We are a science centre opening a family exhibition about space. Visitors will sit in a booth and drive a small six-wheeled lunar rover across an indoor moonscape by the picture it sends back.

1. Five rovers a year. The first must be in visitors' hands by opening day, so later changes should be cheap to make.
2. Visitors see it up close, so its wheels, legs and electronics should be on view.
3. No more than 650 mm long or wide, however it steers, and 300 mm high on level ground, antenna included. One person lifts it: 8 kg at most.
4. It crosses stones 40 mm high with all wheels on the ground, climbs 20 degree slopes, and has 65 mm clear under the body.
5. It turns on the spot without ploughing up the surface, and runs at 0.15 m/s or more on the flat.
6. Children will drive it into rocks. Any wheel must take 60 N sideways or fore and aft, and 50 N upward.
7. It runs on our 18 V, 5 Ah slide-on tool packs for two hours, drawing 40 W on average. A pack is 116 x 78 x 72 mm and weighs 0.73 kg. Its foot is 66 mm wide, with side grooves 3.5 mm deep and 4.5 mm high, and a sprung catch 16 mm wide that stands 3 mm proud. Staff change packs without tools.
8. Licence-free radio and live picture over 15 m. It stops when the link is lost, and one switch cuts every drive.
9. The air is dry, with fine mineral dust.
10. Staff swap a wheel motor or steering drive within 20 minutes, with hand tools.
11. A small exhibit workshop builds it, one person assembling, with no money for moulds or dies. We expect a mid-priced product: good bought parts where they count, nothing lavish.

# The design

**What the moonscape asks**

I size everything at the 8 kg limit. On a 20 degree slope, with a tenth of the load as rolling drag, the rover needs 78.5 N x (0.342 + 0.094) = 34 N of pull. The 60 N knock is the harder case. Sideways at a tread, it twists every joint between the ground and the frame, and the lever grows joint by joint.

Six sprung legs would follow the ground, but they sag with load and rock the camera. I take a rocker-bogie: one rocker a side carries the rear wheel and a pivoting bogie with the front and middle wheels. It has no springs. The bogie's axles are 186 mm apart, so a 40 mm stone under one wheel tilts it 12 degrees, and it has 30 each way.

The motors lie on the wheels' axes and reach 32 mm inboard of them, so a stone between the wheels has to pass under the cans. In their 0.5 mm dust sleeves, 98 mm wheels would leave 49 - 12.5 - 0.5 = 36 mm there. The wheels are therefore 108 mm across, for 54 - 12.5 - 0.5 = 41 mm. Their treads fall to 94 mm at the edges, which keeps them 2 mm clear of the arms.

The two rockers must move in opposition to hold the body at their mean angle. A bevel gearbox on the rocker axis would put a shaft over the controller and its plugs. A bar under the floor does the same job with two links and one pivot. It costs clearance: 98 mm under the frame becomes 82 under the bar, still above 65. The bar swings 9 degrees to two stop posts, which gives the rockers about 20 each way.

Fixed wheels steered like a tank's would drag the corner wheels sideways, as they stand nearly 190 mm ahead of and behind the turning centre, and plough the surface. So the four corners steer. A turn on the spot needs about 42 degrees; I allow 60, to be limited in software.

**An open frame**

The body is 310 x 260 x 123 mm, of 20 x 20 slotted aluminium profile with bought corner brackets. A folded sheet box would be lighter, but it hides the works and fixes every hole. Here a moved bracket costs a slot nut or a drilled hole, and a moved module at most a new sheet. The floor and front panel are 3 mm tinted acrylic, laser-cut. The screws that hold them to the frame sit on nylon washers and go in without thread locker, which cracks acrylic.

A white PETG block in each side carries the rocker's bearings. It is filament-printed, then its seat is milled. The battery holder is nylon: two cheeks with rails for the pack's grooves, a notch for its catch and a mouth that flares 2 mm a side.

**Knocks, from tread to frame**

*Wheel.* A wheel on the motor's own 4 mm shaft would put 60 N x 54 mm = 3.2 N m into it, about 520 MPa, and could bend it. So an aluminium hub runs in its own double-row 15 x 24 x 7 bearing, and the motor gives only torque. Hub and wheel meet on a 17 mm hexagon with an M12 x 1 nut, a bought model-car size.

*Steering.* The knock acts 144 mm below the middle of the steering bearings: 8.6 N m. Two 20 x 32 x 7 bearings, 12 mm apart on centres, see about 720 N each, against a static rating near 2,400. The servo's spline floats endwise in its horn, so the servo sees only torque.

*Bogie.* At the worst swing the moment is 9.9 N m. The hollow 10 mm journal sees 117 MPa, so this axle is 7075 aluminium, which yields near 500. Its two 10 x 22 x 6 bearings, 14 mm apart on centres, take about 710 N each, against some 1,270.

*Rocker.* Here the moment reaches 15.8 N m. Two 15 x 28 x 7 bearings, 14 mm apart on centres, take about 1,130 N each against about 2,200. The 15 mm journal in 6061, which yields near 275 MPa, sees 49. Pressed 17 mm deep into the nylon hub on a 20 mm diameter, it loads the hole to 16 MPa.

Arms, housings, carriers, motor cups, wheels and the bar are sintered PA12. At five to thirty of each a year there is no mould to pay for, and curved hollow arms need no supports. Sintering doesn't hold a bearing fit, so seats are printed undersize and milled, both seats of a pair in one set-up.

The arms are split into pieces that meet on 14 mm hexagon spigots. An M4 screw draws one flat tight, and epoxy fills the play round the other five. I give up easy dismantling there for a seam without play.

**Torque at wheels and corners**

A 25 mm gearmotor, 171:1, is rated 0.39 N m at the wheel. Six give 6 x 0.39 / 0.054 = 43 N, against the 34 needed. Its gearbox bears 0.88 N m, but a blocked motor draws 1.3 A and would exceed that, so each bridge limits the current to 0.7 A.

With the weight spread evenly, turning a standing wheel takes at most 13 N x 0.8 x 47 mm = 0.5 N m. A 60 N fore-and-aft knock at mid-tread, 5 mm from the steering axis, asks 0.3 N m. At the outer edge, 47 mm away, it asks 2.8, and 60 N sideways at the front or rear of the rim asks 60 N x 54 mm = 3.2 N m. A 25 kg cm servo stalls at 2.45 N m and would give way, so the corners have 40 kg cm servos in the same standard case, which stall at 3.92. That falls just short on a wheel steered about 45 degrees: the tread's outer corner, 47 mm out and 47 ahead, is 66.5 mm from the axis and asks 4.0.

A blocked servo draws 4 A. Its plug therefore has two 3 A pins for each supply core, behind a 3 A resettable fuse. Two blocked corners and two turning ones need 2 x 4 + 2 x 0.5 = 9 A of the converter's 10. The firmware must ramp the steering, so that four corners starting together don't all draw their full current.

**Power and leads**

Current runs from the pack through a 10 A fuse, the main switch and a low-voltage cut-off to two converters: 12 V for motors and logic, 7.4 V for servos. The switch is therefore the stop for every drive. One board carries the controller, six bridges, servo pulses and a tilt sensor. Every lead to it ends in a keyed plug. Commands arrive by a 2.4 GHz receiver, and a 25 mW transmitter at 5.8 GHz sends the camera's picture. A corner's motor lead is tied to its carrier, so it flexes only above the tie, with slack for the full steering and swing.

**Building and mending**

The lower frame takes the floor with its electronics. The upper frame gets its side blocks first, while a driver still reaches their upper screws, then drops on and is bolted from below through drilled holes that locate it. Corners and bogies are built on the bench and their spigots glued on a flat table. Last, the links are joined to the bar, and the leads and pack go in.

A wheel motor comes off in its cup after the wheel nut and two M4 screws. Spare motors are kept with their dust sleeves already shrunk on. A servo lifts out upward after four M3 screws. The open top leaves their plugs within reach; the ties on their leads are cut and replaced.

**Check against the brief**

- Five a year, no moulds or dies, changes without new tooling: met. Opening day and cost: not yet planned or costed.
- Works on view: met.
- Size: met. It is 554 mm wide, up to 520 long with the corners steered and about 565 with the suspension at its stops as well. The antenna's tip is at 269 mm.
- Mass: adding up the pieces gives about 7 kg, under 8; to be confirmed by weighing.
- Stones: the suspension has the travel. Whether the wheels grip well enough to climb 40 mm is to be tested. Straddling one: met on firm ground, with 41 mm under the motor cans. That is 1 mm to spare, so how deep the wheels sink into loose ground is to be tested. If it is more, the wheels must grow.
- Clearance under the body: met, 82 mm at the bar. The rear motor leads loop down about as far and could snag; they need a higher route or a guard, not drawn yet.
- Slope: torque is enough. Grip is to be tested, since bare nylon on dust needs a friction coefficient near 0.46.
- Turn on the spot: met in its geometry; how far the wide wheels scuff loose ground as they steer is to be tested. Speed: met, 35 rpm x 108 mm x pi = 0.20 m/s.
- Knocks: the steering, bogie and rocker bearings and the pivot axles hold by the figures above. 50 N upward is milder: at the middle wheel's outer edge, 155 mm outboard of the rocker bearings, it makes 7.7 N m. The wheel bearings, glued seams, printed pieces and differential are to be proof-loaded. Steering servos: missed. On a steered wheel the worst knock asks 4.0 N m of a servo that stalls at 3.92, so it takes a stronger servo, with its supply summed again, or narrower wheels; the corner is to be proof-loaded with the rest.
- Two hours: 90 Wh / 40 W = 2.25 h, a thin margin. Draw and running time are to be tested.
- Pack change without tools: two buttons free the pack, but its height leaves only 83 - 10.5 - 72 = 0.5 mm under the upper rail. The holder's deck should drop 1 mm, and your packs be tried in it.
- One switch: met. Stopping on a lost link depends on firmware still to be written, and the 15 m range is to be tested. Both bands are licence-free in Europe, 5.8 GHz up to 25 mW radiated; what the antenna's gain adds has to be worked out.
- Dust: partly met. The ball bearings are sealed. The links' ball ends and the gearmotors are sold open, so each ball end has a felt ring on both sides and each motor a close shrunk sleeve, with neutral-cure silicone in the holes of its encoder cover. How warm the sleeved motors run is to be tested. The open top lets dust settle on the board, which gets a coat of lacquer with its sockets masked. The top is open for the view and the access; whether your staff can clean the board regularly, or it needs a clear lid, is still to be asked.
- Swap in 20 minutes: to be tested. A broken arm takes longer, because its seams are glued.

The joint I trust least is the M3 set screw that drives each hub: 0.88 N m on a 4 mm shaft is 440 N at its surface. It gets thread locker and an early endurance test.

design.py (build123d, millimetres) builds the pieces and their assembly, and ends with product, the parts list, where each made piece names the folder of its shop programs. Its other words: bodies: what moves as one, the first standing still; joins: how the copies of a body hold; joints: a tree, each at 0 in the pose drawn; stops: copies that meet at the end of a range; loops: pins that close a linkage; rolls: how it runs on the floor; cables: drawn only; order: each copy with the way it comes from, and how far; show: about six seconds of the product at work; along: threaded on before the wire is fixed; yearly: how many are made in a year; spec: the ratings, loads, sizes and flows of such a product; drives: what moves each axis. Part 1 of 3:

FILE: design.py
"""Six-wheeled rocker-bogie lunar rover for an exhibition."""

import math
from collections import namedtuple
from functools import cache

from build123d import *

# Rover coordinates: origin in the middle of the rocker axis, +x to the battery, +y to the right.
# Sided pieces are drawn for the right side and mirrored.
LEFT, RIGHT = -1, 1
SIDES = {LEFT: "left", RIGHT: "right"}
X, Y, Z = Vector(1, 0, 0), Vector(0, 1, 0), Vector(0, 0, 1)

# Frame: 20 x 20 profile, slot 6
RAIL, FRAME_L, FRAME_W, FRAME_H = 20, 310, 260, 123
SLOT, SLOT_LIP, SLOT_ROOM, SLOT_DEPTH, SLOT_FLOOR, RAIL_BORE, RAIL_R = 6.2, 1.8, 11, 6.1, 5.6, 4.2, 1.5
RAIL_X, RAIL_Y, RAIL_Z = (FRAME_L - RAIL) / 2, (FRAME_W - RAIL) / 2, (FRAME_H - RAIL) / 2
IN_X, IN_Y, IN_Z = RAIL_X - RAIL / 2, RAIL_Y - RAIL / 2, RAIL_Z - RAIL / 2
BRACKET, BRACKET_W, BRACKET_T, BRACKET_HOLE = 20, 18, 3, 11
BLOCK_L, COVER_L, COVER_T, COVER_RIBS = 102, 106, 5, 23
RAIL_HOLE, RAIL_TAP = 5.2, 12
COVER_SCREWS = [(-23, -4), (23, -4)]
SHEET = 3
FLOOR_Z, FLOOR_X, FLOOR_W = -IN_Z + SHEET, (-154, 153), 216
PANEL_W, PANEL_H, PANEL_SCREW_Y = 212, FRAME_H, 75
STRIP_L, STRIP_H, STRIP_SCREW_Y = 178, 22, 60

# Axes
HUB = Vector(0, 148, 0)
KNUCKLE = Vector(-97, 167, -44)
BOGIE = Vector(KNUCKLE.X, 193, KNUCKLE.Z)
AXLE_Z, CORNER_Y, HOUSING_TOP, WHEEL_OUT = -106, 206, 116, 5
FRONT = Vector(-190, CORNER_Y, AXLE_Z + HOUSING_TOP)
REAR = Vector(185, CORNER_Y, AXLE_Z + HOUSING_TOP)
MIDDLE = Vector(-4, 235, AXLE_Z)
BAR_SWING, BOGIE_SWING, STEER_SWING = 9, 30, 60  # the bar's swing gives the rockers about 20 each way

# Arms
ARM, ARM_BORE = 22, 11
SPIGOT, SPIGOT_L, TUBE_SPIGOT_L, SPIGOT_PLAY, SPIGOT_ROOT = 14, 20, 30, 0.4, 0.8
INSERT_HOLE = {3: 3.98, 4: 5.6, 5: 6.4}  # heat-set inserts by thread
HUB_W, KNUCKLE_R, KNUCKLE_W, BOGIE_W = 24, 16.5, 24, 26
HUB_OUTLINE = [(-21, 8), (3, 18), (21, 17), (19, -20), (-9, -19)]
LONG_ARM = [Vector(12, 146, 0), Vector(118, 178, -3), Vector(157, 195, -9)]
SHORT_ARM_ROOT = Vector(0, 145, 0)
FRONT_BEND, FRONT_ROOT, FRONT_SEAM = Vector(-140, 196, -11), Vector(-177, 201, -9), 32
TUBE_Z, TUBE_SEAM, LEG_W = 2, 18, 34
LUG, LUG_R, LUG_ANGLE = 7, 13, 30

# Sealed ball bearings; ring is the inner ring's outside
Bearing = namedtuple("Bearing", "bore outside width ring")
ROCKER_BEARING = Bearing(15, 28, 7, 19.2)  # 6902
PIVOT_BEARING = Bearing(10, 22, 6, 13.8)  # 6900, in the bogies and the differential bar
STEER_BEARING = Bearing(20, 32, 7, 23.8)  # 6804
WHEEL_BEARING = Bearing(15, 24, 7, 17.9)  # 3802, two rows in angular contact
SEAT_PRESS, JOURNAL_PLAY, RING_PLAY, RING_RELIEF, SHOULDER = 0.09, 0.01, 0.2, 0.5, 4  # a shoulder's bore is this much under the seat's
END_FLOAT = 0.1  # a journal is this much longer than its bearings, so that the bolt doesn't load the balls

# Pivots: an axle pressed into the hub turns in two bearings; its M6 bolt only keeps it in
Axle = namedtuple("Axle", "bearing stack collar gap seat")
BLOCK_LIP, BLOCK_BOSS_D, BLOCK_BOSS, BLOCK_HOLE = 2, 36, 3, 19
ROCKER_AXLE = Axle(ROCKER_BEARING, RAIL - BLOCK_LIP + BLOCK_BOSS, 18, HUB.Y - HUB_W / 2 - FRAME_W / 2 - BLOCK_BOSS, 20)
BOGIE_AXLE = Axle(PIVOT_BEARING, 20, 13, BOGIE.Y - BOGIE_W / 2 - KNUCKLE.Y - KNUCKLE_W / 2, 16)
BOLT_HOLE, AXLE_NOSE, HUB_WEB, HEAD_SINK, WASHER_M6 = 6.1, 8, 2, 5, 1.6

# Differential
LEVER_BALL = Vector(4, 150.5, -68)
LEVER_W, LEVER_T = 20, 11
LINK_L, LINK_ROD_L, BALL_D, BALL_W, ROD_END_L = 74, 45, 9.5, 7, 24
BAR_X, BAR_TOP, BAR_H, BAR_DROP, BAR_ROOT, BAR_TIP, BAR_BEVEL = LEVER_BALL.X - LINK_L, -FRAME_H / 2 - WASHER_M6, 15, 3.4, 15, 8, 3
BAR_BOSS_D, BAR_STACK, BAR_AXLE_HEX, BAR_AXLE_HEAD = 34, 13, 12, 1.8
STOP_D, STOP_BORE, STOP_L = 12, 5.2, 11

# Steering: standard servo, holes 49 x 10, 25-tooth spline; heights from the housing's top
SERVO_L, SERVO_W, SERVO_Y, SERVO_H, SERVO_CAP, SERVO_FLANGE, SERVO_GEARS, SPLINE_END = 40.4, 20, -10, 23, 5, 2.5, 9.5, -15.5
SERVO_HOLES = [(x, SERVO_Y + y) for x in (-5, 5) for y in (-24.5, 24.5)]
HOUSING_R, HOUSING_H, HOUSING_TAIL, HOUSING_TAIL_W, HOUSING_GROOVES = 23, 38, 39, 27, 13
CARRIER_TOP, CARRIER_BOTTOM, CARRIER_W, CARRIER_R = 77, 62, 36, 14
HORN_Z, HORN_D, HORN_T, HORN_PCD, HORN_TAP = -16.5, 24, 2.5, 14, 7
STEER_SEAT, STEER_STACK, KEEPER_Y = HORN_Z - END_FLOAT, 19, -19.6
FOOT_D, FOOT_SINK, FOOT_PCD, FOOT_TAP, SHAFT_BORE = 23, 6, 14, 8.5, 7
SHAFT_L = HOUSING_TOP + HORN_Z - CARRIER_TOP + FOOT_SINK
LEAD_TIE_Z, BRIDGE_W, BRIDGE_T = 42, 5, 2.2

# Wheel drive: 25 mm gearmotor, two M3 at 17, 4 mm shaft with a flat; y from the wheel's middle.
# The hub runs in a bearing of its own, so that the motor's shaft carries only torque
HEX, HEX_Y, HEX_L, STUB_D, STUB_L, STUB_CHAMFER, HUB_BORE = 17, 8, 5, 12, 8.5, 0.7, 4  # 17 mm model-car wheel hexagon, M12 x 1
RELIEF_D, RELIEF, HUB_COLLAR_D, HUB_COLLAR, HUB_TAIL_D, HUB_TAIL, SET_SCREW_Z, SET_SCREW_L = 10.6, (1, 3), 16.8, 0.6, 14.6, 4.5, 2.6, 8
CUP_FACE, CUP_D, CUP_PLATE, CUP_END, NECK_W, NECK_Z, MOTOR_PILOT = 5.4, 31, 3, -26, 22, (13.5, 28), 7.05
CAP_T, CAP_BORE, CAP_SCREW_X, CAP_EAR = 2.2, 21, 16.3, 4.4
HUB_Y = CUP_FACE - WHEEL_BEARING.width - HUB_TAIL
MOTOR_D, MOTOR_FACE, GEARBOX_L, CAN_L, ENCODER_L, MOTOR_SCREWS = 25, HUB_Y - 0.4 - CUP_PLATE, 25, 31, 9, 17
MOTOR_END = MOTOR_FACE - GEARBOX_L - CAN_L - ENCODER_L
SLEEVE_T, SLEEVE_L = 0.5, CUP_END - MOTOR_END - 7.5  # from the cup to just short of the lead's holes in the encoder cover
LEG_FACE, LEG_BACK, LEG_FOOT, CUP_PILOT = -45, -56, 27, 1.5
CUP_SCREWS, CUP_SCREW_SEAT = [(-5.5, 21), (5.5, 21)], -53.5
WHEEL_W, RIM_R, CROWN_R, DRUM_WALL, RIB_H, RIB_W, RIBS, SPOKES, SPOKE_D, WHEEL_WEB = 84, 46, 52.2, 2.6, 1.8, 3.4, 16, 6, 9, 3.5
WHEEL_R, SPOKE_BOW = CROWN_R + RIB_H, [(10.6, 10.8), (26, 14.5), (55, 3)]
ZIGZAG = [(-44, 0), (-35, 0), (-24, 9.5), (-8, -9.5), (8, 9.5), (24, -9.5), (35, 0), (44, 0)]

# Supply and electronics
PACK_L, PACK_W, PACK_H, PACK_AT = 116, 78, 71.5, Vector(49, -43, -31)
TOWER_W, TOWER_H, GROOVE_Z, GROOVE_DEPTH = 66, 17, (5.5, 10), 3.5
HOLDER_X, HOLDER_W, DECK = (34, 133), 170, PACK_AT.Z - FLOOR_Z
HOLDER_SCREWS = [(42, -74), (42, 66), (120, -66), (123, 66)]
MOUTH_L, MOUTH_FLARE = 8, 2  # the lead-in for the pack
PAWL_X, PAWL_W, PAWL_H, BLADE_Y, CONTACT_SCREW_Y = (68, 75), 16, 3, 9, 16
BOARD_L, BOARD_W, BOARD_T, BOARD_LIFT = 80, 150, 1.6, 10
BOARD_AT = Vector(-11, 0, FLOOR_Z + BOARD_LIFT)
BOARD_HOLES = [(x, y) for x in (-35, 35) for y in (-70, 70)] + [(-35, 0), (35, -22)]
MOTOR_PLUGS = {(leg, s): (x, s * 68) for s in SIDES for leg, x in (("front", -21), ("middle", 0), ("rear", 21))}
SERVO_PLUGS = {(leg, s): (x, s * 55) for s in SIDES for leg, x in (("front", -35), ("rear", 35))}
BOARD_PLUGS = {"motor supply": (-33, 16), "servo supply": (-33, -16), "radio": (-34, -36), "video": (-34, 36)}
SUPPLY_PINS = {"motor supply": (2, 5, 2.7), "servo supply": (3, 3.96, 1.7)}  # XT30 and JST VH: count, pitch and hole
# Keyed sockets with their plugs in: length, width and height
PLUGS = {"Motor plug": (17.4, 5.8, 10), "Servo plug": (14.9, 5.8, 10), "Video plug": (7.4, 5.8, 10), "Radio plug": (7.9, 4.5, 8), "Motor supply plug": (10.2, 5.2, 18), "Servo supply plug": (11.8, 8.5, 16.5)}
FLOOR_SCREWS = [(RAIL_X, 15), (RAIL_X, -60), (-RAIL_X, -40), (-RAIL_X, 40), (BAR_X, -45), (BAR_X, 45)]
NYLON_WASHER = {3: 0.5, 5: 1}
FLOOR_GROMMET, GROMMET_HOLE = (15, 91), 22  # a six-way plug passes
MOTOR_CONVERTER, SERVO_CONVERTER, CUT_OFF = (6, 16), (55, 4), (-76, -8)  # y, z on the front panel
SWITCH_AT, FUSE_AT, UNIT_SCREW = (76, 31), (-92, 24), 14
VIDEO_AT, VIDEO_H, VIDEO_SCREW_Y = Vector(-106, 0, FLOOR_Z), 30, 14
RADIO_AT = Vector(-92, -64, FLOOR_Z)
CAMERA, CAMERA_AT = 19, Vector(-110, 66, 81)
LEG_PLUG_AT = Vector(-42, IN_Y, 26)

ROCKER_POSE, STEER_POSE = -3.8, {("front", LEFT): -9}
WHEEL_POSE = {("front", LEFT): 35, ("middle", LEFT): 20, ("rear", LEFT): 10}


def facing(origin, z=Z, x=None):
    return Plane(origin=tuple(origin), x_dir=x and tuple(x), z_dir=tuple(z))


def across(y):
    """The plane at y with rover x and z as its own x and y; it faces -y."""
    return Plane.XZ.offset(-y)


def shifted(plane, by):
    return facing(plane.origin + by, plane.z_dir, plane.x_dir)


def sided(v, s):
    x, y, z = v
    return Vector(x, s * y, z)


def joint_plane(origin, way):
    """The seam of two arm pieces: z along the spigot, x toward its screw underneath."""
    way = way.normalized()
    return facing(origin, way, (way * way.Z - Z).normalized())


SHORT_WAY, FRONT_WAY = (KNUCKLE - SHORT_ARM_ROOT).normalized(), (FRONT_BEND - BOGIE).normalized()
REAR_JOINT = joint_plane(LONG_ARM[2] - HUB, LONG_ARM[1] - LONG_ARM[2])
FRONT_JOINT = joint_plane(FRONT_WAY * FRONT_SEAM, -FRONT_WAY)
TUBE_JOINT = joint_plane((TUBE_SEAM, 0, TUBE_Z), X)
TUBE_END = MIDDLE.X - BOGIE.X + LEG_W / 2
TIE_SCREW_L = 60
TIE_SCREW_SEAT = TUBE_SEAM + TUBE_SPIGOT_L - 8 + TIE_SCREW_L


# Features that several pieces share; each works on the piece being built

def round_bar(plane, d, length, mode=Mode.ADD):
    with BuildSketch(plane) as outline:
        Circle(d / 2)
    extrude(outline.sketch, amount=length, dir=plane.z_dir, mode=mode)


def bore(plane, d, depth, lead=0.0):
    """A hole that enters at the plane and runs along its z, with a lead-in chamfer."""
    round_bar(plane, d, depth, Mode.SUBTRACT)
    if lead:
        add(Solid.make_cone(d / 2 + lead, d / 2, lead, plane), mode=Mode.SUBTRACT)


def insert_hole(plane, d, length, spare=2.0):
    """For a heat-set insert of thread d, with room under it for the melt."""
    bore(plane, INSERT_HOLE[d], length + spare, 0.3)


def countersunk_hole(plane, d, depth):
    """For an ISO 10642 screw of thread d."""
    hole = {3: 3.4, 4: 4.5}[d]
    bore(plane, hole, depth, (2.24 * d - hole) / 2)


def prism(plane, points, length, mode=Mode.ADD, r=0.0):
    with BuildSketch(plane) as outline:
        Polygon(*points, align=None)
        if r:
            fillet(outline.vertices(), r)
    extrude(outline.sketch, amount=length, dir=plane.z_dir, mode=mode)


def block(xs, ys, zs, mode=Mode.ADD, r=0.0):
    prism(Plane.XY.offset(zs[0]), [(xs[0], ys[0]), (xs[1], ys[0]), (xs[1], ys[1]), (xs[0], ys[1])], zs[1] - zs[0], mode, r)


def span(size, middle=0.0):
    return middle - size / 2, middle + size / 2


def polar(r, angle):
    return r * math.cos(math.radians(angle)), r * math.sin(math.radians(angle))


def hexagon(flats, shift=0.0):
    """Corners of a hexagon with a flat toward +x."""
    return [(x + shift, y) for x, y in (polar(flats / math.sqrt(3), 30 + 60 * k) for k in range(6))]


def revolved(points, mode=Mode.ADD):
    """A body of revolution about z from (r, z) points."""
    with BuildSketch(Plane.XZ) as outline:
        Polygon(*points, align=None)
    revolve(outline.sketch, Axis.Z, mode=mode)


def bent_bar(points, radius, d, mode=Mode.ADD):
    """Two straights joined by a bend."""
    a, b, c = points
    u, v = (b - a).normalized(), (c - b).normalized()
    half = math.radians(u.get_angle(v)) / 2
    start, end = b - u * radius * math.tan(half), b + v * radius * math.tan(half)
    path = Wire([Edge.make_line(a, start), Edge.make_tangent_arc(start, u, end), Edge.make_line(end, c)])
    with BuildSketch(facing(a, u)) as outline:
        Circle(d / 2)
    sweep(outline.sketch, path, mode=mode)


def cross_screw(seam, r):
    """On the axis of a spigot's screw, r from the arm's middle, looking in."""
    return facing(seam.from_local_coords((r, 0, SPIGOT_L / 2)), -seam.x_dir, seam.z_dir)


def tapered_hexagon(plane, flats, height, shift=0.0, mode=Mode.ADD):
    with BuildSketch(plane) as outline:
        Polygon(*hexagon(flats, shift), align=None)
    extrude(outline.sketch, amount=height, taper=45, mode=mode)


def spigot(seam, length=SPIGOT_L):
    tapered_hexagon(seam, SPIGOT + 2 * SPIGOT_ROOT, SPIGOT_ROOT)
    prism(seam, hexagon(SPIGOT), length - 1)
    tapered_hexagon(seam.offset(length - 1), SPIGOT, 1)
    insert_hole(cross_screw(seam, SPIGOT / 2), 4, 6)


def socket(seam, length=SPIGOT_L):
    """The screw draws the spigot's lower flat against the socket's, which clocks it; epoxy fills the play round the other five."""
    flats, shift = SPIGOT + SPIGOT_PLAY, -SPIGOT_PLAY / 2
    prism(seam, hexagon(flats, shift), length + 0.5, Mode.SUBTRACT)
    tapered_hexagon(seam, flats + 2 * SPIGOT_ROOT, SPIGOT_ROOT, shift, Mode.SUBTRACT)
    bore(cross_screw(seam, ARM / 2 + 2), 8.2, 3)
    bore(cross_screw(seam, ARM / 2), 4.5, ARM / 2)


def seat(plane, d, depth):
    """A press fit for a bearing or an axle of diameter d."""
    bore(plane, d - SEAT_PRESS, depth, 0.5)


def bearing_seats(plane, stack, recess):
    """From the plane inward: a seat, a shoulder, a second seat, and a wider recess out to the far face."""
    _, outside, width, _ = PIVOT_BEARING
    bore(plane, outside - SHOULDER, stack)
    seat(plane, outside, width)
    bore(plane.offset(stack), outside + 1, recess)
    seat(facing(plane.origin + plane.z_dir * stack, -plane.z_dir), outside, width)


def axle_depth(width):
    return width - HEAD_SINK - HUB_WEB


def pivot_hole(axle, width):
    """For an axle along y, pressed in from inboard up to a web; the bolt's head and washer are sunk outboard."""
    seat(facing((0, -width / 2, 0), Y), axle.seat, axle_depth(width))
    bore(across(width / 2), AXLE_NOSE + 0.4, width)
    bore(across(width / 2), 12.5, HEAD_SINK, 0.4)


def cup_seat(axle):
    """The pilot pocket and screw holes for a motor cup."""
    block(span(NECK_W + 0.5, axle.X), (axle.Y + LEG_FACE - CUP_PILOT, axle.Y + LEG_FACE + 1), (axle.Z, axle.Z + NECK_Z[1] + 0.3), Mode.SUBTRACT)
    for x, z in CUP_SCREWS:
        seat = axle + Vector(x, CUP_SCREW_SEAT, z)
        bore(facing(seat, Y), 4.5, 10)
        bore(facing(seat, -Y), 7.6, 10)


def mirrored(right):
    with BuildPart() as left:
        add(right)
        mirror(about=Plane.XZ, mode=Mode.REPLACE)
    return left.part


# Frame

def rail_outline():
    """The 20 x 20 slot 6 profile, as (x, y) corners."""
    a, flank = RAIL / 2, SLOT_DEPTH - (SLOT_ROOM - SLOT_FLOOR) / 2
    half = [(a - SLOT_DEPTH, SLOT_FLOOR / 2), (a - flank, SLOT_ROOM / 2), (a - SLOT_LIP, SLOT_ROOM / 2), (a - SLOT_LIP, SLOT / 2), (a, SLOT / 2)]
    side = [(x, -y) for x, y in reversed(half)] + half + [(a, a)]
    return [p for k in range(4) for p in ((x * c - y * s, x * s + y * c) for c, s in [((1, 0), (0, 1), (-1, 0), (0, -1))[k]] for x, y in side)]


def rail_section():
    with BuildSketch() as section:
        Polygon(*rail_outline(), align=None)
        fillet([v for v in section.vertices() if min(abs(v.X), abs(v.Y)) > RAIL / 2 - 0.1], RAIL_R)
        Circle(RAIL_BORE / 2, mode=Mode.SUBTRACT)
    return section.sketch


def rail(length):
    with BuildPart() as part:
        extrude(rail_section(), amount=length / 2, both=True)
    return part.part


@cache
def make_long_rail():
    return rail(2 * IN_X)


BLOCK_FEET, POST_FOOT = [u * (BLOCK_L / 2 + BRACKET_HOLE) for u in (-1, 1)], IN_X - BRACKET_HOLE


def lower_rail_holes():
    """Mouths of the holes that locate side block, post, stop post and pivot rail; z runs aft and x up."""
    return [facing((RAIL / 2, 0, x), -X) for x in (*BLOCK_FEET, POST_FOOT, STOP_X)] + [facing((0, RAIL / 2, BAR_X), -Y)]


@cache
def make_lower_rail():
    with BuildPart() as part:
        add(rail(2 * IN_X))
        for mouth in lower_rail_holes():
            bore(mouth, RAIL_HOLE, RAIL)
    return part.part


@cache
def make_cross_rail():
    return rail(FRAME_W)


@cache
def make_post():
    return rail(2 * IN_Z)


@cache
def make_pivot_rail():  # carries the differential bar
    with BuildPart() as part:
        add(rail(2 * IN_Y))
        bore(facing((RAIL / 2, 0, 0), -X), BOLT_HOLE, RAIL)
        for s in SIDES:
            bore(facing((0, 0, s * IN_Y), -s * Z), 5, RAIL_TAP)
    return part.part


BLOCK_INSERTS = [facing((u * BLOCK_L / 2, 0, w * (IN_Z - BRACKET_HOLE)), -u * X) for u in (-1, 1) for w in (-1, 1)]


@cache
def make_side_block():
    with BuildPart() as part:
        Box(BLOCK_L, RAIL, 2 * IN_Z)
        chamfer(part.edges().filter_by(Axis.Z), 0.5)
        mouth = across(RAIL / 2 + BLOCK_BOSS)
        round_bar(mouth, BLOCK_BOSS_D, BLOCK_BOSS)
        seat(mouth, ROCKER_BEARING.outside, ROCKER_AXLE.stack)
        bore(mouth, ROCKER_BEARING.outside - SHOULDER, ROCKER_AXLE.stack + 0.6)
        bore(mouth, BLOCK_HOLE, RAIL + BLOCK_BOSS)
        for plane in BLOCK_INSERTS:
            insert_hole(plane, 5, 8)
        for x, z in COVER_SCREWS:
            insert_hole(facing((x, RAIL / 2, z), -Y), 3, 6)
    return part.part


@cache
def make_side_cover():
    """Ribbed plate on the side block; it holds the outer bearing in."""
    height, pitch = 2 * IN_Z, (2 * IN_Z - 2) / COVER_RIBS
    with BuildPart() as part:
        block(span(COVER_L), (0, COVER_T), span(height))
        chamfer(part.faces().sort_by(Axis.Y)[-1].edges().filter_by(Axis.Z), 1)
        with BuildSketch(Plane.YZ):
            with Locations((COVER_T, 0)), GridLocations(0, pitch, 1, COVER_RIBS):
                Polygon((0, -1), (0, 1), (-0.8, 0.4), (-0.8, -0.4), align=None)
        extrude(amount=COVER_L / 2 - 2, both=True, mode=Mode.SUBTRACT)
        bore(across(COVER_T), ROCKER_BEARING.outside - SHOULDER, COVER_T)
        bore(facing((0, 0, 0), Y), BLOCK_BOSS_D + 0.5, BLOCK_BOSS, 0.4)
        for x, z in COVER_SCREWS:
            countersunk_hole(facing((x, COVER_T, z), -Y), 3, COVER_T)
    return part.part


def floor_holes():
    """(x, y, diameter) of each hole in the floor."""
    holes = [(x, y, 5.5) for x, y in FLOOR_SCREWS] + [(x, y, 4.5) for x, y in HOLDER_SCREWS]
    holes += [(BOARD_AT.X + x, BOARD_AT.Y + y, 3.4) for x, y in BOARD_HOLES]
    holes += [(VIDEO_AT.X, VIDEO_AT.Y + s * VIDEO_SCREW_Y, 3.4) for s in SIDES]
    return holes + [(BAR_X, 0, 22)] + [(FLOOR_GROMMET[0], s * FLOOR_GROMMET[1], GROMMET_HOLE) for s in SIDES]


@cache
def make_floor():
    with BuildPart() as part:
        block(FLOOR_X, span(FLOOR_W), (0, SHEET), r=2)
        for x, y, d in floor_holes():
            bore(facing((x, y, 0)), d, SHEET)
    return part.part


PANEL_SCREWS = [(s * PANEL_SCREW_Y, w * RAIL_Z) for s in SIDES for w in (-1, 1)]
SWITCH_BODY, SWITCH_CUTOUT = (19, 12.7), (19.2, 12.9)  # snap-in rocker switch


def panel_holes():
    """(y, z, diameter) of each round hole in the front panel."""
    holes = [(y + s * UNIT_SCREW, z, 3.4) for y, z in (MOTOR_CONVERTER, SERVO_CONVERTER, CUT_OFF) for s in SIDES]
    return holes + [(y, z, 5.5) for y, z in PANEL_SCREWS] + [(*FUSE_AT, 12.3)]


@cache
def make_front_panel():
    with BuildPart() as part:
        block(span(PANEL_W), span(PANEL_H), (0, SHEET), r=2)
        for y, z, d in panel_holes():
            bore(facing((y, z, 0)), d, SHEET)
        block(span(SWITCH_CUTOUT[0], SWITCH_AT[0]), span(SWITCH_CUTOUT[1], SWITCH_AT[1]), (0, SHEET), Mode.SUBTRACT)
    return part.part


@cache
def make_top_strip():
    """Black bar inside the rear rail, over the battery."""
    low = 0.5 - RAIL / 2
    with BuildPart() as part:
        block((-RAIL, 0), span(STRIP_L), (low, low + STRIP_H))
        chamfer(part.edges().filter_by(Axis.Y), 0.8)
        block(span(5, -RAIL / 2), span(STRIP_L), (low + STRIP_H - 2, low + STRIP_H), Mode.SUBTRACT)
        prism(across(STRIP_L / 2), [(-RAIL, -3), (2 - RAIL, -1.5), (2 - RAIL, 1.5), (-RAIL, 3.5)], STRIP_L, Mode.SUBTRACT)
        for s in SIDES:
            bore(facing((0, s * STRIP_SCREW_Y, 0), -X), 5.5, RAIL)
            bore(facing((-BRACKET_T, s * STRIP_SCREW_Y, 0), -X), 10.5, RAIL)
    return part.part


@cache
def make_battery_holder():
    """Deck with two guide cheeks, a notch for the pack's pawl and a mounting lug; z = 0 on the floor."""
    x0, y0, (front, rear) = PACK_AT.X, PACK_AT.Y, HOLDER_X
    inner, low, high = TOWER_W / 2 + 0.3, DECK + GROOVE_Z[0] + 0.3, DECK + GROOVE_Z[1] - 0.3
    throat = rear - MOUTH_L
    with BuildPart() as part:
        block(HOLDER_X, span(HOLDER_W), (0, DECK), r=2)
        block((front + 14, rear - 20), (4, HOLDER_W / 2 - 6), (0, DECK), Mode.SUBTRACT, r=5)
        block((x0 + 4, x0 + PAWL_X[0] - 5), span(TOWER_W - 10, y0), (0, DECK - 2.5), Mode.SUBTRACT, r=5)
        for s in SIDES:
            cheek = [(inner, DECK), (inner + 8, DECK), (inner + 5, DECK + TOWER_H - 1), (inner, DECK + TOWER_H - 1)]
            prism(Plane.YZ.offset(x0 + 3), [(y0 + s * y, z) for y, z in cheek], rear - x0 - 3)
            # Each guide rail starts as a point just inside the mouth
            stations = [(x0 + 3, 3, 0), (throat - MOUTH_L, 3, 0), (throat, 3 - MOUTH_FLARE, 1.5)]
            for x, reach, taper in stations:
                with BuildSketch(Plane.YZ.offset(x)):
                    with Locations((y0 + s * (inner + (1 - reach) / 2), (low + high) / 2)):
                        Rectangle(reach + 1, high - low - 2 * taper)
            loft(ruled=True)
        # The mouth flares to both sides, and its floor is a ramp
        for x, flare in ((throat, 0), (rear, MOUTH_FLARE)):
            with BuildSketch(Plane.YZ.offset(x)):
                with Locations((y0, DECK + TOWER_H / 2)):
                    Rectangle(2 * (inner + flare), TOWER_H + 2 * flare)
        loft(mode=Mode.SUBTRACT)
        prism(Plane.YZ.offset(rear - 17), [(30, DECK), (HOLDER_W / 2 - 2, DECK), (HOLDER_W / 2 - 2, 27), (74, 27), (48, 19)], 17)
        block((x0 + PAWL_X[0] - 1, x0 + PAWL_X[1] + 0.5), span(PAWL_W + 2, y0), (DECK - PAWL_H - 0.5, DECK), Mode.SUBTRACT)
        for x, y in HOLDER_SCREWS:
            bore(facing((x, y, 0)), 4.5, DECK)
            bore(facing((x, y, DECK - 3)), 9, 30)
        for s in SIDES:
            insert_hole(facing((x0 - 6, y0 + s * CONTACT_SCREW_Y, DECK), -Z), 3, 4)
    return part.part


CAMERA_FOOT = Vector(-IN_X, CAMERA_AT.Y, RAIL_Z)


@cache
def make_camera_bracket():
    """Clear fork on the front rail; the camera tilts between its cheeks."""
    x, _, z = CAMERA_AT - CAMERA_FOOT
    cheek = [(0, -9), (x + 14, -9), (x + 14, z - 16), (x + 5, z + 4), (x - 5, z + 4), (x + 3, z - 18), (x + 3, -1), (0, 3)]
    with BuildPart() as part:
        block((0, BRACKET_T), span(CAMERA + 16), (-9, 9))
        for y in (-CAMERA / 2, CAMERA / 2 + SHEET):
            prism(across(y), cheek, SHEET)
        block((x + 3, x + 14), span(CAMERA), (-9, -6))
        bore(facing((0, 0, 0), X), 5.5, BRACKET_T)
        bore(facing((x, -CAMERA, z), Y), 2.4, 2 * CAMERA)
    return part.part


@cache
def make_controller_board():
    with BuildPart() as part:
        block(span(BOARD_L), span(BOARD_W), (0, BOARD_T))
        for x, y in BOARD_HOLES:
            bore(facing((x, y, 0)), 3.2, BOARD_T)
        for kind, (pins, pitch, d) in SUPPLY_PINS.items():
            with Locations(BOARD_PLUGS[kind]), GridLocations(0, pitch, 1, pins):
                Hole(d / 2)
    return part.part


# Suspension

LEVER_FACE = facing(LEVER_BALL - HUB - Y * BALL_W / 2, -Y)


def sector(r0, r1, angle, plane, depth, mode):
    """A piece of a ring under the plane's origin, from the plane outboard."""
    with BuildSketch(plane) as outline:
        Circle(r1)
        Circle(r0, mode=Mode.SUBTRACT)
        Polygon((0, 0), polar(3 * r1, -90 - angle), polar(3 * r1, -90 + angle), align=None, mode=Mode.INTERSECT)
    extrude(outline.sketch, amount=depth, dir=Y, mode=mode)


def blend(start, way, flare, length):
    """Where an arm grows out of a hub: it starts wider by flare, and runs out in a curve."""
    r, way = ARM / 2, way.normalized()
    with BuildSketch(facing(start, way.cross(Z), way)) as outline:
        with BuildLine():
            ThreePointArc((0, r + flare), (length / 2, r + flare / 4), (length, r - 0.1))
            Polyline((length, r - 0.1), (length, 0), (0, 0), (0, r + flare))
        make_face()
    revolve(outline.sketch, Axis(start, way))


@cache
def make_rocker_right():
    """Hub, differential lever, long arm, and the short arm with the knuckle that holds the bogie's bearings."""
    path, (x, _, z) = [p - HUB for p in LONG_ARM], LEVER_BALL
    knuckle, long_way = KNUCKLE - HUB, (path[1] - path[0]).normalized()
    face = shifted(across(KNUCKLE_W / 2), knuckle)
    with BuildPart() as part:
        prism(across(HUB_W / 2), HUB_OUTLINE, HUB_W, r=2)
        fillet(part.faces().sort_by(Axis.Y)[-1].edges(), 1.2)
        prism(across(LEVER_T - HUB_W / 2), [(x - LEVER_W / 2, -15), (x - 8, z), (x + 8, z), (x + LEVER_W / 2, -15)], LEVER_T)
        round_bar(LEVER_FACE, 16, LEVER_T)
        bent_bar(path, 90, ARM)
        blend(path[0] + long_way * 5, long_way, 2, 16)
        round_bar(face, 2 * KNUCKLE_R, KNUCKLE_W)
        round_bar(facing(knuckle - SHORT_WAY * 4, -SHORT_WAY), ARM, (KNUCKLE - SHORT_ARM_ROOT).length - 14)
        blend(knuckle - SHORT_WAY * 9, -SHORT_WAY, 2.2, 16)
        sector(LUG_R, KNUCKLE_R, LUG_ANGLE, face, LUG, Mode.ADD)
        block(span(120), (-HUB_W, -HUB_W / 2), span(60), Mode.SUBTRACT)
        socket(REAR_JOINT)
        bent_bar([path[0] + long_way * 20, path[1], path[2]], 90, ARM_BORE, Mode.SUBTRACT)
        pivot_hole(ROCKER_AXLE, HUB_W)
        bearing_seats(face, BOGIE_AXLE.stack, 10)
        insert_hole(LEVER_FACE, 4, 8, LEVER_T - 8)
    return part.part


@cache
def make_bogie_knuckle_right():
    with BuildPart() as part:
        round_bar(across(BOGIE_W / 2), 2 * KNUCKLE_R, BOGIE_W)
        fillet(part.faces().sort_by(Axis.Y)[-1].edges(), 2.5)
        add(Solid.make_cone(ARM / 2 + 0.3, BOGIE_W / 2 - 0.2, FRONT_SEAM - 9, FRONT_JOINT))
        add(Solid.make_cone(ARM / 2 + 0.3, BOGIE_W / 2 - 0.2, TUBE_SEAM - 7, facing(TUBE_JOINT.origin, -X)))
        socket(FRONT_JOINT)
        spigot(TUBE_JOINT, TUBE_SPIGOT_L)
        insert_hole(facing(TUBE_JOINT.origin + X * TUBE_SPIGOT_L, -X), 5, 8)
        sector(LUG_R - 0.4, KNUCKLE_R + 1, BOGIE_SWING + LUG_ANGLE, across(-BOGIE_W / 2), LUG - BOGIE_AXLE.gap + 0.5, Mode.SUBTRACT)
        pivot_hole(BOGIE_AXLE, BOGIE_W)
    return part.part


def leg_outline(axle, width):
    """Seen along the axle, a leg narrows toward its foot."""
    half = [(LEG_FOOT / 2 - 2, NECK_Z[0]), (LEG_FOOT / 2, NECK_Z[0] + 2), (LEG_FOOT / 2, 30), (width / 2, 46), (width / 2, 100)]
    return [(axle.X + x, axle.Z + z) for x, z in half + [(-x, z) for x, z in reversed(half)]]


@cache
def make_middle_leg_right():
    """The bogie's rear tube with the leg that reaches down beside the middle wheel."""
    axle = MIDDLE - BOGIE
    face, back = axle.Y + LEG_FACE, axle.Y + LEG_BACK - 5
    with BuildPart() as leg:
        prism(Plane.YZ.offset(TUBE_END - LEG_W), [(-4, 9.8), (-9.2, 7.6), (back, -12), (back, axle.Z), (face, axle.Z), (face, -14), (6, -7), (6, 2)], LEG_W)
        prism(across(ARM), leg_outline(axle, LEG_W), 3 * ARM, Mode.INTERSECT)
    with BuildPart() as part:
        round_bar(TUBE_JOINT, ARM, TUBE_END - TUBE_SEAM)
        fillet(part.faces().sort_by(Axis.X)[-1].edges(), 1.8)
        add(leg.part)
        socket(TUBE_JOINT, TUBE_SPIGOT_L)
        bore(TUBE_JOINT, ARM_BORE, TIE_SCREW_SEAT - TUBE_SEAM - 12)
        bore(TUBE_JOINT, 5.5, TUBE_END)
        bore(facing((TUBE_END, 0, TUBE_Z), -X), 10.5, TUBE_END - TIE_SCREW_SEAT + 1, 1)
        cup_seat(axle)
    return part.part


@cache
def steering_housing():
    """Origin on the steering axis in the top face, the round grooved end outboard."""
    with BuildPart() as part:
        with BuildSketch():
            Circle(HOUSING_R)
            Polygon(polar(HOUSING_R, -14), polar(HOUSING_R, 194), (-HOUSING_TAIL_W / 2, -HOUSING_TAIL), (HOUSING_TAIL_W / 2, -HOUSING_TAIL), align=None)
        extrude(amount=HOUSING_H, dir=-Z)
        fillet(part.edges().filter_by(Axis.Z).group_by(Axis.Y)[0], 3.5)
        chamfer(part.edges().group_by(Axis.Z)[0] + part.edges().group_by(Axis.Z)[-1], 1)
        for low, high in ((-18, -4), (-35, -20.5)):
            with BuildSketch(Plane.XY.offset(low)):
                with PolarLocations(HOUSING_R, HOUSING_GROOVES, 6, 168, endpoint=True):
                    Rectangle(2.4, 3)
            extrude(amount=high - low, mode=Mode.SUBTRACT)
    return part.part


def steering_room():
    """Hollows a housing: the servo enters from above, the shaft with its bearings and horn from below."""
    under = facing((0, 0, -HOUSING_H))
    block(span(SERVO_W + 0.6), span(55, SERVO_Y), (-SERVO_FLANGE, 0), Mode.SUBTRACT, r=2)
    block(span(SERVO_W + 0.6), span(SERVO_L + 0.6, SERVO_Y), (-SERVO_GEARS - 1, 0), Mode.SUBTRACT, r=1)
    block(span(SERVO_W - 2), (SERVO_Y - SERVO_L / 2, KEEPER_Y), (-25, 0), Mode.SUBTRACT, r=3)
    bore(under, SERVO_W - 4, HOUSING_H)
    bore(under, HORN_D + 3, HOUSING_H - SERVO_GEARS - 2.5)
    seat(under, STEER_BEARING.outside, HOUSING_H + STEER_SEAT)
    bore(shifted(under, Y * KEEPER_Y), 9.6, HOUSING_H + STEER_SEAT - STEER_STACK)
    insert_hole(facing((0, KEEPER_Y, STEER_SEAT - STEER_STACK)), 3, 6)
    for x, y in SERVO_HOLES:
        insert_hole(facing((x, y, -SERVO_FLANGE), -Z), 3, 6)


@cache
def make_front_housing_right():
    seam = shifted(FRONT_JOINT, BOGIE - FRONT)
    root, bend = FRONT_ROOT - FRONT, FRONT_BEND - FRONT
    with BuildPart() as part:
        add(steering_housing())
        bent_bar([root, bend, seam.origin], 32, ARM)
        add(Solid.make_cone(ARM / 2 + 3.5, ARM / 2 - 0.3, 13, facing(root + (bend - root) * 0.08, bend - root)))
        spigot(seam)
        steering_room()
    return part.part


def rear_housing(blind_hole):
    seam = shifted(REAR_JOINT, HUB - REAR)
    with BuildPart() as part:
        add(steering_housing())
        round_bar(seam, ARM, -12)
        spigot(seam)
        steering_room()
        if blind_hole:
            bore(facing((HOUSING_R + 1, -6, HORN_Z - 1.5), -X), 7, 7)
    return part.part


@cache
def make_rear_housing_right():  # only this one has a blind hole in its flank
    return rear_housing(blind_hole=True)


@cache
def make_rear_housing_left():
    return mirrored(rear_housing(blind_hole=False))


@cache
def make_rocker_left():
    return mirrored(make_rocker_right())


@cache
def make_bogie_knuckle_left():
    return mirrored(make_bogie_knuckle_right())


@cache
def make_middle_leg_left():
    return mirrored(make_middle_leg_right())


@cache
def make_front_housing_left():
    return mirrored(make_front_housing_right())


HORN_SCREWS = [polar(HORN_PCD / 2, 90 * k) for k in range(4)]
FOOT_SCREWS = [polar(FOOT_PCD / 2, 30 + 120 * k) for k in range(3)]


@cache
def make_carrier():
    """The cranked arm from the steering shaft down beside the wheel; origin where steering axis and axle cross."""
    face, back = LEG_FACE + WHEEL_OUT, LEG_BACK + WHEEL_OUT
    crank = [(CARRIER_R, CARRIER_TOP), (-32, CARRIER_TOP), (back, 53), (back, 0), (face, 0), (face, 48), (-24, CARRIER_BOTTOM), (CARRIER_R, CARRIER_BOTTOM)]
    with BuildPart() as part:
        prism(Plane.YZ.offset(-CARRIER_W / 2), crank, CARRIER_W)
        fillet([e for e in part.edges().filter_by(Axis.X) if e.center().Y < 0 and e.center().Z > 40], 8)
        fillet([e for e in part.edges() if abs(e.center().X) > CARRIER_W / 2 - 0.1 and e.center().Z > 10 and e.center().Y < CARRIER_R - 0.1], 3)
        with BuildSketch():
            Circle(CARRIER_R - 0.1)
            Polygon(polar(CARRIER_R - 0.1, 7), polar(CARRIER_R - 0.1, 173), (-CARRIER_W / 2, -33), (-CARRIER_W / 2, -60), (CARRIER_W / 2, -60), (CARRIER_W / 2, -33), align=None)
        extrude(amount=HOUSING_TOP, dir=Z, mode=Mode.INTERSECT)
        prism(across(20), leg_outline(Vector(), CARRIER_W), 80, Mode.INTERSECT)
        bore(facing((0, 0, CARRIER_TOP), -Z), FOOT_D + 0.3, FOOT_SINK, 0.4)
        for x, y in FOOT_SCREWS:
            countersunk_hole(facing((x, y, CARRIER_BOTTOM)), 4, CARRIER_TOP - CARRIER_BOTTOM)
        for x in (-6, 6):
            bore(facing((x, back, 57), Y), 3, 22)
        # A tie passes behind a bridge and holds the motor's lead to the leg
        block(span(BRIDGE_W + 2.8), (back, back + BRIDGE_T + 1.4), span(3.2, LEAD_TIE_Z), Mode.SUBTRACT)
        block(span(BRIDGE_W), (back, back + BRIDGE_T), span(3.2, LEAD_TIE_Z))
        cup_seat(Y * WHEEL_OUT)
    return part.part


def cup_nose(y, length):
    """Round with two ears, from y inboard."""
    with BuildSketch(across(y)) as outline:
        Circle(CUP_D / 2)
        SlotCenterToCenter(2 * CAP_SCREW_X, 2 * CAP_EAR)
    extrude(outline.sketch, amount=length, dir=-Y)


@cache
def make_motor_cup():  # holds the motor and the wheel's bearing
    plate, foot = MOTOR_FACE + CUP_PLATE, LEG_FACE - CUP_PILOT
    with BuildPart() as part:
        prism(Plane.YZ.offset(-NECK_W / 2), [(foot, NECK_Z[0]), (CUP_END, NECK_Z[0]), (CUP_END, 8), (-2, 8), (-2, CUP_D / 2 + 1), (-30, NECK_Z[1]), (foot, NECK_Z[1])], NECK_W)
        round_bar(across(CUP_FACE), CUP_D, CUP_FACE - CUP_END)
        cup_nose(CUP_FACE, WHEEL_BEARING.width + 1)
        bore(facing((0, CUP_END, 0), Y), MOTOR_D + 0.4, MOTOR_FACE - CUP_END, 0.5)
        seat(across(CUP_FACE), WHEEL_BEARING.outside, WHEEL_BEARING.width)
        bore(across(CUP_FACE), CAP_BORE, CUP_FACE - plate)
        bore(facing((0, MOTOR_FACE, 0), Y), MOTOR_PILOT, CUP_PLATE, 0.3)
        bore(facing((0, HUB_Y + SET_SCREW_Z - 0.5, 0), -Z), 3, CUP_D)  # the key reaches the hub's set screw here
        for s in SIDES:
            mouth = facing((s * MOTOR_SCREWS / 2, plate, 0), -Y)
            countersunk_hole(mouth, 3, CUP_PLATE)
            round_bar(mouth, 7.4, plate - CUP_FACE + WHEEL_BEARING.width, Mode.SUBTRACT)
            insert_hole(facing((s * CAP_SCREW_X, CUP_FACE, 0), -Y), 3, 4)
        for x, z in CUP_SCREWS:
            insert_hole(facing((x, foot, z), Y), 4, 8)
    return part.part


@cache
def make_bearing_cap():  # keeps the wheel's bearing in the cup
    with BuildPart() as part:
        cup_nose(CAP_T, CAP_T)
        bore(across(CAP_T), CAP_BORE, CAP_T)
        for s in SIDES:
            countersunk_hole(facing((s * CAP_SCREW_X, CAP_T, 0), -Y), 3, CAP_T)
    return part.part


def barrel(rim, crown):
    """A crowned drum about y."""
    with BuildPart() as part:
        with BuildSketch():
            with BuildLine():
                ThreePointArc((rim, -WHEEL_W / 2), (crown, 0), (rim, WHEEL_W / 2))
                Polyline((rim, WHEEL_W / 2), (0, WHEEL_W / 2), (0, -WHEEL_W / 2), (rim, -WHEEL_W / 2))
            make_face()
        revolve(axis=Axis.Y)
    return part.part


def rib_outline():
    """The zigzag, thickened to the rib's width, as (x, y) corners."""
    line = [Vector(x, y) for y, x in ZIGZAG]
    normals = [(b - a).normalized().cross(Z) for a, b in zip(line, line[1:])]
    mitres = [(m + n) / (1 + m.dot(n)) * RIB_W / 2 for m, n in zip(normals[:1] + normals, normals + normals[-1:])]
    corners = [p + m for p, m in zip(line, mitres)] + [p - m for p, m in zip(line, mitres)][::-1]
    return [(p.X, p.Y) for p in corners]


@cache
def make_wheel():
    """Crowned drum with zigzag ribs and bowed spokes, about y, the nut's side toward +y."""
    outer = HEX_Y + HEX_L + WHEEL_WEB
    with BuildPart() as ribs:
        for k in range(RIBS):
            prism(Plane.XY.rotated((0, 360 / RIBS * k, 0)).offset(RIM_R - 4), rib_outline(), 14)
        add(barrel(RIM_R + RIB_H - 0.6, WHEEL_R), mode=Mode.INTERSECT)
    with BuildPart() as spokes:
        for k in range(SPOKES):
            with BuildLine(Plane.XY.rotated((0, 360 / SPOKES * (k + 0.5), 0))) as bow:
                ThreePointArc(*SPOKE_BOW)
            with BuildSketch(facing(bow.line @ 0, bow.line % 0)):
                Circle(SPOKE_D / 2)
            sweep(path=bow.line)
        add(barrel(RIM_R - 1, CROWN_R - 1), mode=Mode.INTERSECT)
    with BuildPart() as part:
        add(barrel(RIM_R, CROWN_R))
        add(ribs.part)
        add(barrel(RIM_R - DRUM_WALL, CROWN_R - DRUM_WALL), mode=Mode.SUBTRACT)
        add(spokes.part)
        round_bar(across(outer), 28, outer - HEX_Y)
        bore(across(HEX_Y + 0.2), 2 * (CAP_SCREW_X + CAP_EAR + 1), 5)
        prism(facing((0, HEX_Y, 0), Y, Z), hexagon(HEX + 0.4), HEX_L, Mode.SUBTRACT)
        tapered_hexagon(facing((0, HEX_Y, 0), Y, Z), HEX + 1.8, 0.7, mode=Mode.SUBTRACT)
        bore(across(outer), STUB_D + 0.4, WHEEL_WEB, 0.4)
    return part.part


HUB_SHOULDER, HUB_HEX_END, HUB_JOURNAL = CUP_FACE - HUB_Y, HEX_Y + HEX_L - HUB_Y, WHEEL_BEARING.bore + 0.01
HUB_PROFILE = [(HUB_TAIL_D / 2 - 0.4, 0), (HUB_TAIL_D / 2, 0.4), (HUB_TAIL_D / 2, HUB_TAIL - 0.4), (HUB_JOURNAL / 2, HUB_TAIL + 0.2), (HUB_JOURNAL / 2, HUB_SHOULDER), (HUB_COLLAR_D / 2, HUB_SHOULDER)]


@cache
def make_wheel_hub():
    """Along z: a tail with the set screw, which enters from +y, the journal, a collar, the hexagon and a threaded stub."""
    top, r = HUB_HEX_END + STUB_L, STUB_D / 2
    a, b = (HUB_HEX_END + z for z in RELIEF)
    with BuildPart() as part:
        revolved([(0, 0), *HUB_PROFILE, (HUB_COLLAR_D / 2, HUB_HEX_END), (r, HUB_HEX_END),
                  (r, a), (RELIEF_D / 2, a), (RELIEF_D / 2, b), (r, b), (r, top - STUB_CHAMFER), (r - STUB_CHAMFER, top), (0, top)])
        prism(facing((0, 0, HUB_SHOULDER + HUB_COLLAR), Z, Y), hexagon(HEX), HUB_HEX_END - HUB_SHOULDER - HUB_COLLAR)
        bore(Plane.XY, HUB_BORE, top, 0.3)
        bore(facing((0, 0, SET_SCREW_Z), Y), 3, HEX)
    return part.part


LEAD_IN = 0.5


def journal_profile(bearing, stack, shoulder):
    """(r, z) from a journal's tip at z = 0 over its lead-in to the rim of its shoulder."""
    r, length = (bearing.bore - JOURNAL_PLAY) / 2, stack + END_FLOAT
    return [(r - LEAD_IN, 0), (r, LEAD_IN), (r, length), (shoulder / 2, length)]


SHAFT_PROFILE = journal_profile(STEER_BEARING, STEER_STACK, FOOT_D) + [(FOOT_D / 2, SHAFT_L - LEAD_IN), (FOOT_D / 2 - LEAD_IN, SHAFT_L)]


@cache
def make_steering_shaft():  # z = 0 under the horn; the carrier is screwed to its foot
    with BuildPart() as part:
        revolved([(r, -z) for r, z in [(0, 0), *SHAFT_PROFILE, (0, SHAFT_L)]])
        bore(facing((0, 0, 0), -Z), SHAFT_BORE, SHAFT_L)
        for x, y in HORN_SCREWS:
            bore(facing((x, y, 0), -Z), 3, HORN_TAP)
            bore(facing((x, y, 0), -Z), 2.5, HORN_TAP + 2)
        for x, y in FOOT_SCREWS:
            bore(facing((x, y, -SHAFT_L)), 4, FOOT_TAP)
            bore(facing((x, y, -SHAFT_L)), 3.3, FOOT_TAP + 2.5)
    return part.part


def axle_profile(axle, width):
    """Journal, collar, the seat in a hub of that width, and a nose that carries the bolt's clamp through the hub's web."""
    root = axle.stack + END_FLOAT + axle.gap
    end, r = root + axle_depth(width), axle.seat / 2
    return journal_profile(axle.bearing, axle.stack, axle.collar) + [(axle.collar / 2, root), (r, root), (r, end - LEAD_IN), (r - LEAD_IN, end), (AXLE_NOSE / 2, end), (AXLE_NOSE / 2, end + HUB_WEB)]


def pivot_axle(axle, width):
    profile = axle_profile(axle, width)
    length = profile[-1][1]
    with BuildPart() as part:
        revolved([(0, 0), *profile, (0, length)])
        bore(Plane.XY, BOLT_HOLE, length)
    return part.part


@cache
def make_rocker_axle():
    return pivot_axle(ROCKER_AXLE, HUB_W)


@cache
def make_bogie_axle():
    return pivot_axle(BOGIE_AXLE, BOGIE_W)


@cache
def make_bar_axle():  # hangs under the pivot rail on an M6 screw, head down
    *profile, (_, head) = journal_profile(PIVOT_BEARING, BAR_STACK, 0)
    with BuildPart() as part:
        revolved([(0, 0), *profile, (0, head)])
        prism(facing((0, 0, head), Z, Y), hexagon(BAR_AXLE_HEX), BAR_AXLE_HEAD)
        bore(Plane.XY, 6, head + BAR_AXLE_HEAD)
    return part.part


def ring(outer, inner, length):
    with BuildPart() as part:
        round_bar(Plane.XY, outer, length)
        bore(Plane.XY, inner, length)
    return part.part

def spacer_sizes(bearing, stack):
    """Outside, relief, bore and length of the ring between two bearings' outer rings."""
    return bearing.outside - RING_PLAY, bearing.outside - SHOULDER, bearing.bore + 1, stack - 2 * bearing.width


def spacer_ring(bearing, stack):
    """The seat centres it, clear of the journal; its faces are relieved, clear of the inner rings."""
    outside, relief, hole, length = spacer_sizes(bearing, stack)
    with BuildPart() as part:
        round_bar(Plane.XY, outside, length)
        chamfer(part.edges().filter_by(GeomType.CIRCLE), LEAD_IN)
        bore(Plane.XY, hole, length)
        bore(Plane.XY, relief, RING_RELIEF)
        bore(facing((0, 0, length), -Z), relief, RING_RELIEF)
    return part.part


@cache
def make_pivot_spacer():
    return spacer_ring(ROCKER_BEARING, ROCKER_AXLE.stack)


@cache
def make_steering_spacer():
    return spacer_ring(STEER_BEARING, STEER_STACK)


@cache
def make_stop_post():
    return ring(STOP_D, STOP_BORE, STOP_L)


BAR_PAD = LEVER_BALL.Z - BALL_W / 2 - BAR_TOP


@cache
def make_differential_bar():  # z = 0 on top of its boss; bevelled underneath, so that it slides over stones
    reach, under = LEVER_BALL.Y, Plane.XY.offset(-BAR_H)
    with BuildPart() as part:
        with BuildSketch(under):
            Polygon((BAR_TIP, -reach), (BAR_ROOT, 0), (BAR_TIP, reach), (-BAR_TIP, reach), (-BAR_ROOT, 0), (-BAR_TIP, -reach), align=None)
            with Locations((0, -reach), (0, reach)):
                Circle(BAR_TIP)
            Circle(BAR_BOSS_D / 2)
        extrude(amount=BAR_H - BAR_DROP, dir=Z)
        chamfer(part.edges().group_by(Axis.Z)[0], BAR_BEVEL)
        round_bar(Plane.XY.offset(-BAR_DROP), BAR_BOSS_D, BAR_DROP)
        for s in SIDES:
            prism(under.offset(3.5), [(-9, s * 26), (9, s * 26), (4, s * (reach - 24)), (-4, s * (reach - 24))], BAR_H, Mode.SUBTRACT, r=2)
            prism(Plane.YZ.offset(-BAR_ROOT), [(s * (reach - 18), 0), (s * (reach - 9), BAR_PAD), (s * (reach + 10), BAR_PAD), (s * (reach + 10), 0)], 2 * BAR_ROOT, Mode.SUBTRACT)
            countersunk_hole(facing((0, s * reach, -BAR_H)), 4, BAR_H)
        bearing_seats(facing((0, 0, 0), -Z), BAR_STACK, BAR_H - BAR_STACK)
    return part.part


# Standard parts

CAP_HEAD = {2: (3.8, 1.5), 3: (5.5, 2.5), 4: (7, 3), 5: (8.5, 4), 6: (10, 5)}
BUTTON_HEAD = {3: (5.7, 2), 4: (7.6, 2.5), 5: (9.5, 3), 6: (10.5, 4)}


def shank(d, length):
    tip = min(0.12 * d, 0.6)
    return [(0, -length), (d / 2 - tip, -length), (d / 2, tip - length)]


def key_socket(top, key, depth):
    prism(Plane.XY.offset(top - depth), hexagon(key), depth, Mode.SUBTRACT)


@cache
def make_cap_screw(d, length):
    head, key = CAP_HEAD[d]
    with BuildPart() as part:
        revolved(shank(d, length) + [(d / 2, 0), (head / 2, 0), (head / 2, 0.9 * d), (head / 2 - 0.08 * d, d), (0, d)])
        key_socket(d, key, 0.55 * d)
    return part.part


@cache
def make_button_screw(d, length):
    head, key = BUTTON_HEAD[d]
    with BuildPart() as part:
        revolved(shank(d, length) + [(d / 2, 0), (head / 2, 0), (head / 2, 0.08 * d), (0.45 * head, 0.22 * d), (0.22 * head, 0.55 * d), (0, 0.55 * d)])
        key_socket(0.55 * d, key, 0.33 * d)
    return part.part


@cache
def make_countersunk_screw(d, length):
    with BuildPart() as part:
        revolved(shank(d, length) + [(d / 2, -0.62 * d), (1.12 * d, 0), (0, 0)])
        key_socket(0, {3: 2, 4: 2.5}[d], 0.43 * d)
    return part.part


@cache
def make_stud(d, length, key=0):
    with BuildPart() as part:
        revolved(shank(d, length) + [(d / 2, 0), (0, 0)])
        if key:
            key_socket(0, key, 2.3)
    return part.part


@cache
def make_nut(d, flats, height, collar=0.0):
    corner, edge = flats / math.sqrt(3), flats / 16
    with BuildPart() as part:
        prism(Plane.XY, hexagon(flats), height)
        revolved([(0, 0), (flats / 2 - 0.01, 0), (corner + 0.1, edge), (corner + 0.1, height - edge), (flats / 2 - 0.01, height), (0, height)], Mode.INTERSECT)
        if collar:
            revolved([(0, height), (0.47 * flats, height), (0.4 * flats, height + collar), (0, height + collar)])
        bore(Plane.XY, d, height + collar)
    return part.part


@cache
def make_ring(outer, inner, length):
    return ring(outer, inner, length)


@cache
def make_square_nut():
    """It lies between a corner bracket's webs, which hold it while the bolt is turned."""
    with BuildPart() as part:
        block(span(12), span(12), (0, 3), r=0.5)
        bore(Plane.XY, 5, 3)
    return part.part


@cache
def make_insert(d, length):
    """Drawn to its hole; the knurl, 0.35 more on each side, melts into the wall"""
    r = round(INSERT_HOLE[d], 1) / 2
    with BuildPart() as part:
        revolved([(d / 2, 0), (d / 2, -length), (r, -length), (r, 0)])
    return part.part


def outer_ring(bearing):
    return ring(bearing.outside, bearing.ring + 0.5, bearing.width)


def inner_ring(bearing):
    return ring(bearing.ring, bearing.bore, bearing.width)


@cache
def make_slot_nut():
    """M5 nut for slot 6; z = 0 is the rail's face and the slot runs along x."""
    half = [(2.9, -0.6), (2.9, -SLOT_LIP), (4.8, -SLOT_LIP), (4.8, -3.3), (3.1, -5)]
    with BuildPart() as part:
        prism(Plane.YZ.offset(-5), half + [(-y, z) for y, z in reversed(half)], 10)
        bore(facing((0, 0, 0), -Z), 5, SLOT_DEPTH)
    return part.part


@cache
def make_corner_bracket():
    """Its legs lie along +x and +z."""
    t, web = BRACKET_T, 2.5
    with BuildPart() as part:
        prism(across(BRACKET_W / 2), [(0, 0), (BRACKET, 0), (BRACKET, t), (t, BRACKET), (0, BRACKET)], BRACKET_W)
        block((t, BRACKET), span(BRACKET_W - 2 * web), (t, BRACKET), Mode.SUBTRACT)
        bore(facing((BRACKET_HOLE, 0, 0)), 5.5, t)
        bore(facing((0, 0, BRACKET_HOLE), X), 5.5, t)
    return part.part


@cache
def make_standoff():
    with BuildPart() as part:
        prism(Plane.XY, hexagon(5.5), BOARD_LIFT)
        bore(Plane.XY, 3, BOARD_LIFT)
    return part.part


@cache
def make_grommet():
    r = GROMMET_HOLE / 2
    with BuildPart() as part:
        revolved([(r - 2, -2.5), (r, -2.5), (r + 0.9, -1), (r + 0.9, 0), (r, 0), (r, SHEET), (r + 1.5, SHEET), (r + 1.5, SHEET + 2), (r - 2, SHEET + 2)])
    return part.part


@cache
def make_rod_end():
    """M4 rod end: the ball's axis is z, the shank lies along +x."""
    with BuildPart() as part:
        round_bar(Plane.XY.offset(-2.5), 14, 5)
        block((5, 12), span(7), span(5))
        round_bar(facing((10, 0, 0), X), 7.8, ROD_END_L - 10)
        Sphere(BALL_D / 2 + 0.03, mode=Mode.SUBTRACT)
        bore(facing((ROD_END_L, 0, 0), -X), 4, 12)
    return part.part


@cache
def make_rod_end_ball():
    with BuildPart() as part:
        Sphere(BALL_D / 2)
        Box(BALL_D + 1, BALL_D + 1, BALL_W, mode=Mode.INTERSECT)
        bore(Plane.XY.offset(-BALL_W / 2), 4.03, BALL_W)
    return part.part


TIE_LEAD = ARM / 2 + 2.3


@cache
def make_cable_tie():
    """Round an arm along z and the lead that lies on it toward +x."""
    def loop(grow):
        r0, r1 = ARM / 2 + grow, 2.3 + grow
        a = math.degrees(math.acos((r0 - r1) / TIE_LEAD))
        with BuildSketch() as outline:
            Circle(r0)
            with Locations((TIE_LEAD, 0)):
                Circle(r1)
            x, y = polar(r1, a)
            Polygon(polar(r0, -a), (TIE_LEAD + x, -y), (TIE_LEAD + x, y), polar(r0, a), align=None)
        return outline.sketch
    with BuildPart() as part:
        extrude(loop(0.8), amount=1.25, both=True)
        block(span(4.5), (ARM / 2 - 1, ARM / 2 + 3.5), span(4.5))
        extrude(loop(0), amount=3, both=True, mode=Mode.SUBTRACT)
    return part.part


MOTOR_LEAD_D, SERVO_LEAD_D, ANCHOR_FOOT = 3.5, 2.5, 3


@cache
def make_lead_tie():
    """Round a carrier's bridge, behind y = 0, and the lead that lies on it along z."""
    def loop(grow):
        with BuildSketch() as outline:
            Polygon(*((u * (BRIDGE_W / 2 + grow), y) for u, y in ((-1, BRIDGE_T + grow), (-1, -MOTOR_LEAD_D - grow), (1, -MOTOR_LEAD_D - grow), (1, BRIDGE_T + grow))), align=None)
            fillet(outline.vertices().group_by(Axis.Y)[0], MOTOR_LEAD_D / 2 + grow)
        return outline.sketch
    with BuildPart() as part:
        extrude(loop(0.8), amount=1.25, both=True)
        block((BRIDGE_W / 2, BRIDGE_W / 2 + 4), (-4.3, -0.3), span(4))
        extrude(loop(0), amount=3, both=True, mode=Mode.SUBTRACT)
    return part.part


@cache
def make_lead_anchor(d):
    """An adhesive foot on z = 0, with its tie drawn tight round a lead along x."""
    with BuildPart() as part:
        block(span(12.5), span(12.5), (0, 1), r=1)
        block(span(6), span(6), (1, ANCHOR_FOOT))
        round_bar(facing((-1.25, 0, ANCHOR_FOOT + d / 2), X), d + 2, 2.5)
        bore(facing((-1.25, 0, ANCHOR_FOOT + d / 2 + 0.05), X), d, 2.5)
    return part.part


# Bought units

def spline(grow=0.0):
    return [polar((2.95 if k % 2 else 2.65) + grow, 7.2 * k) for k in range(50)]
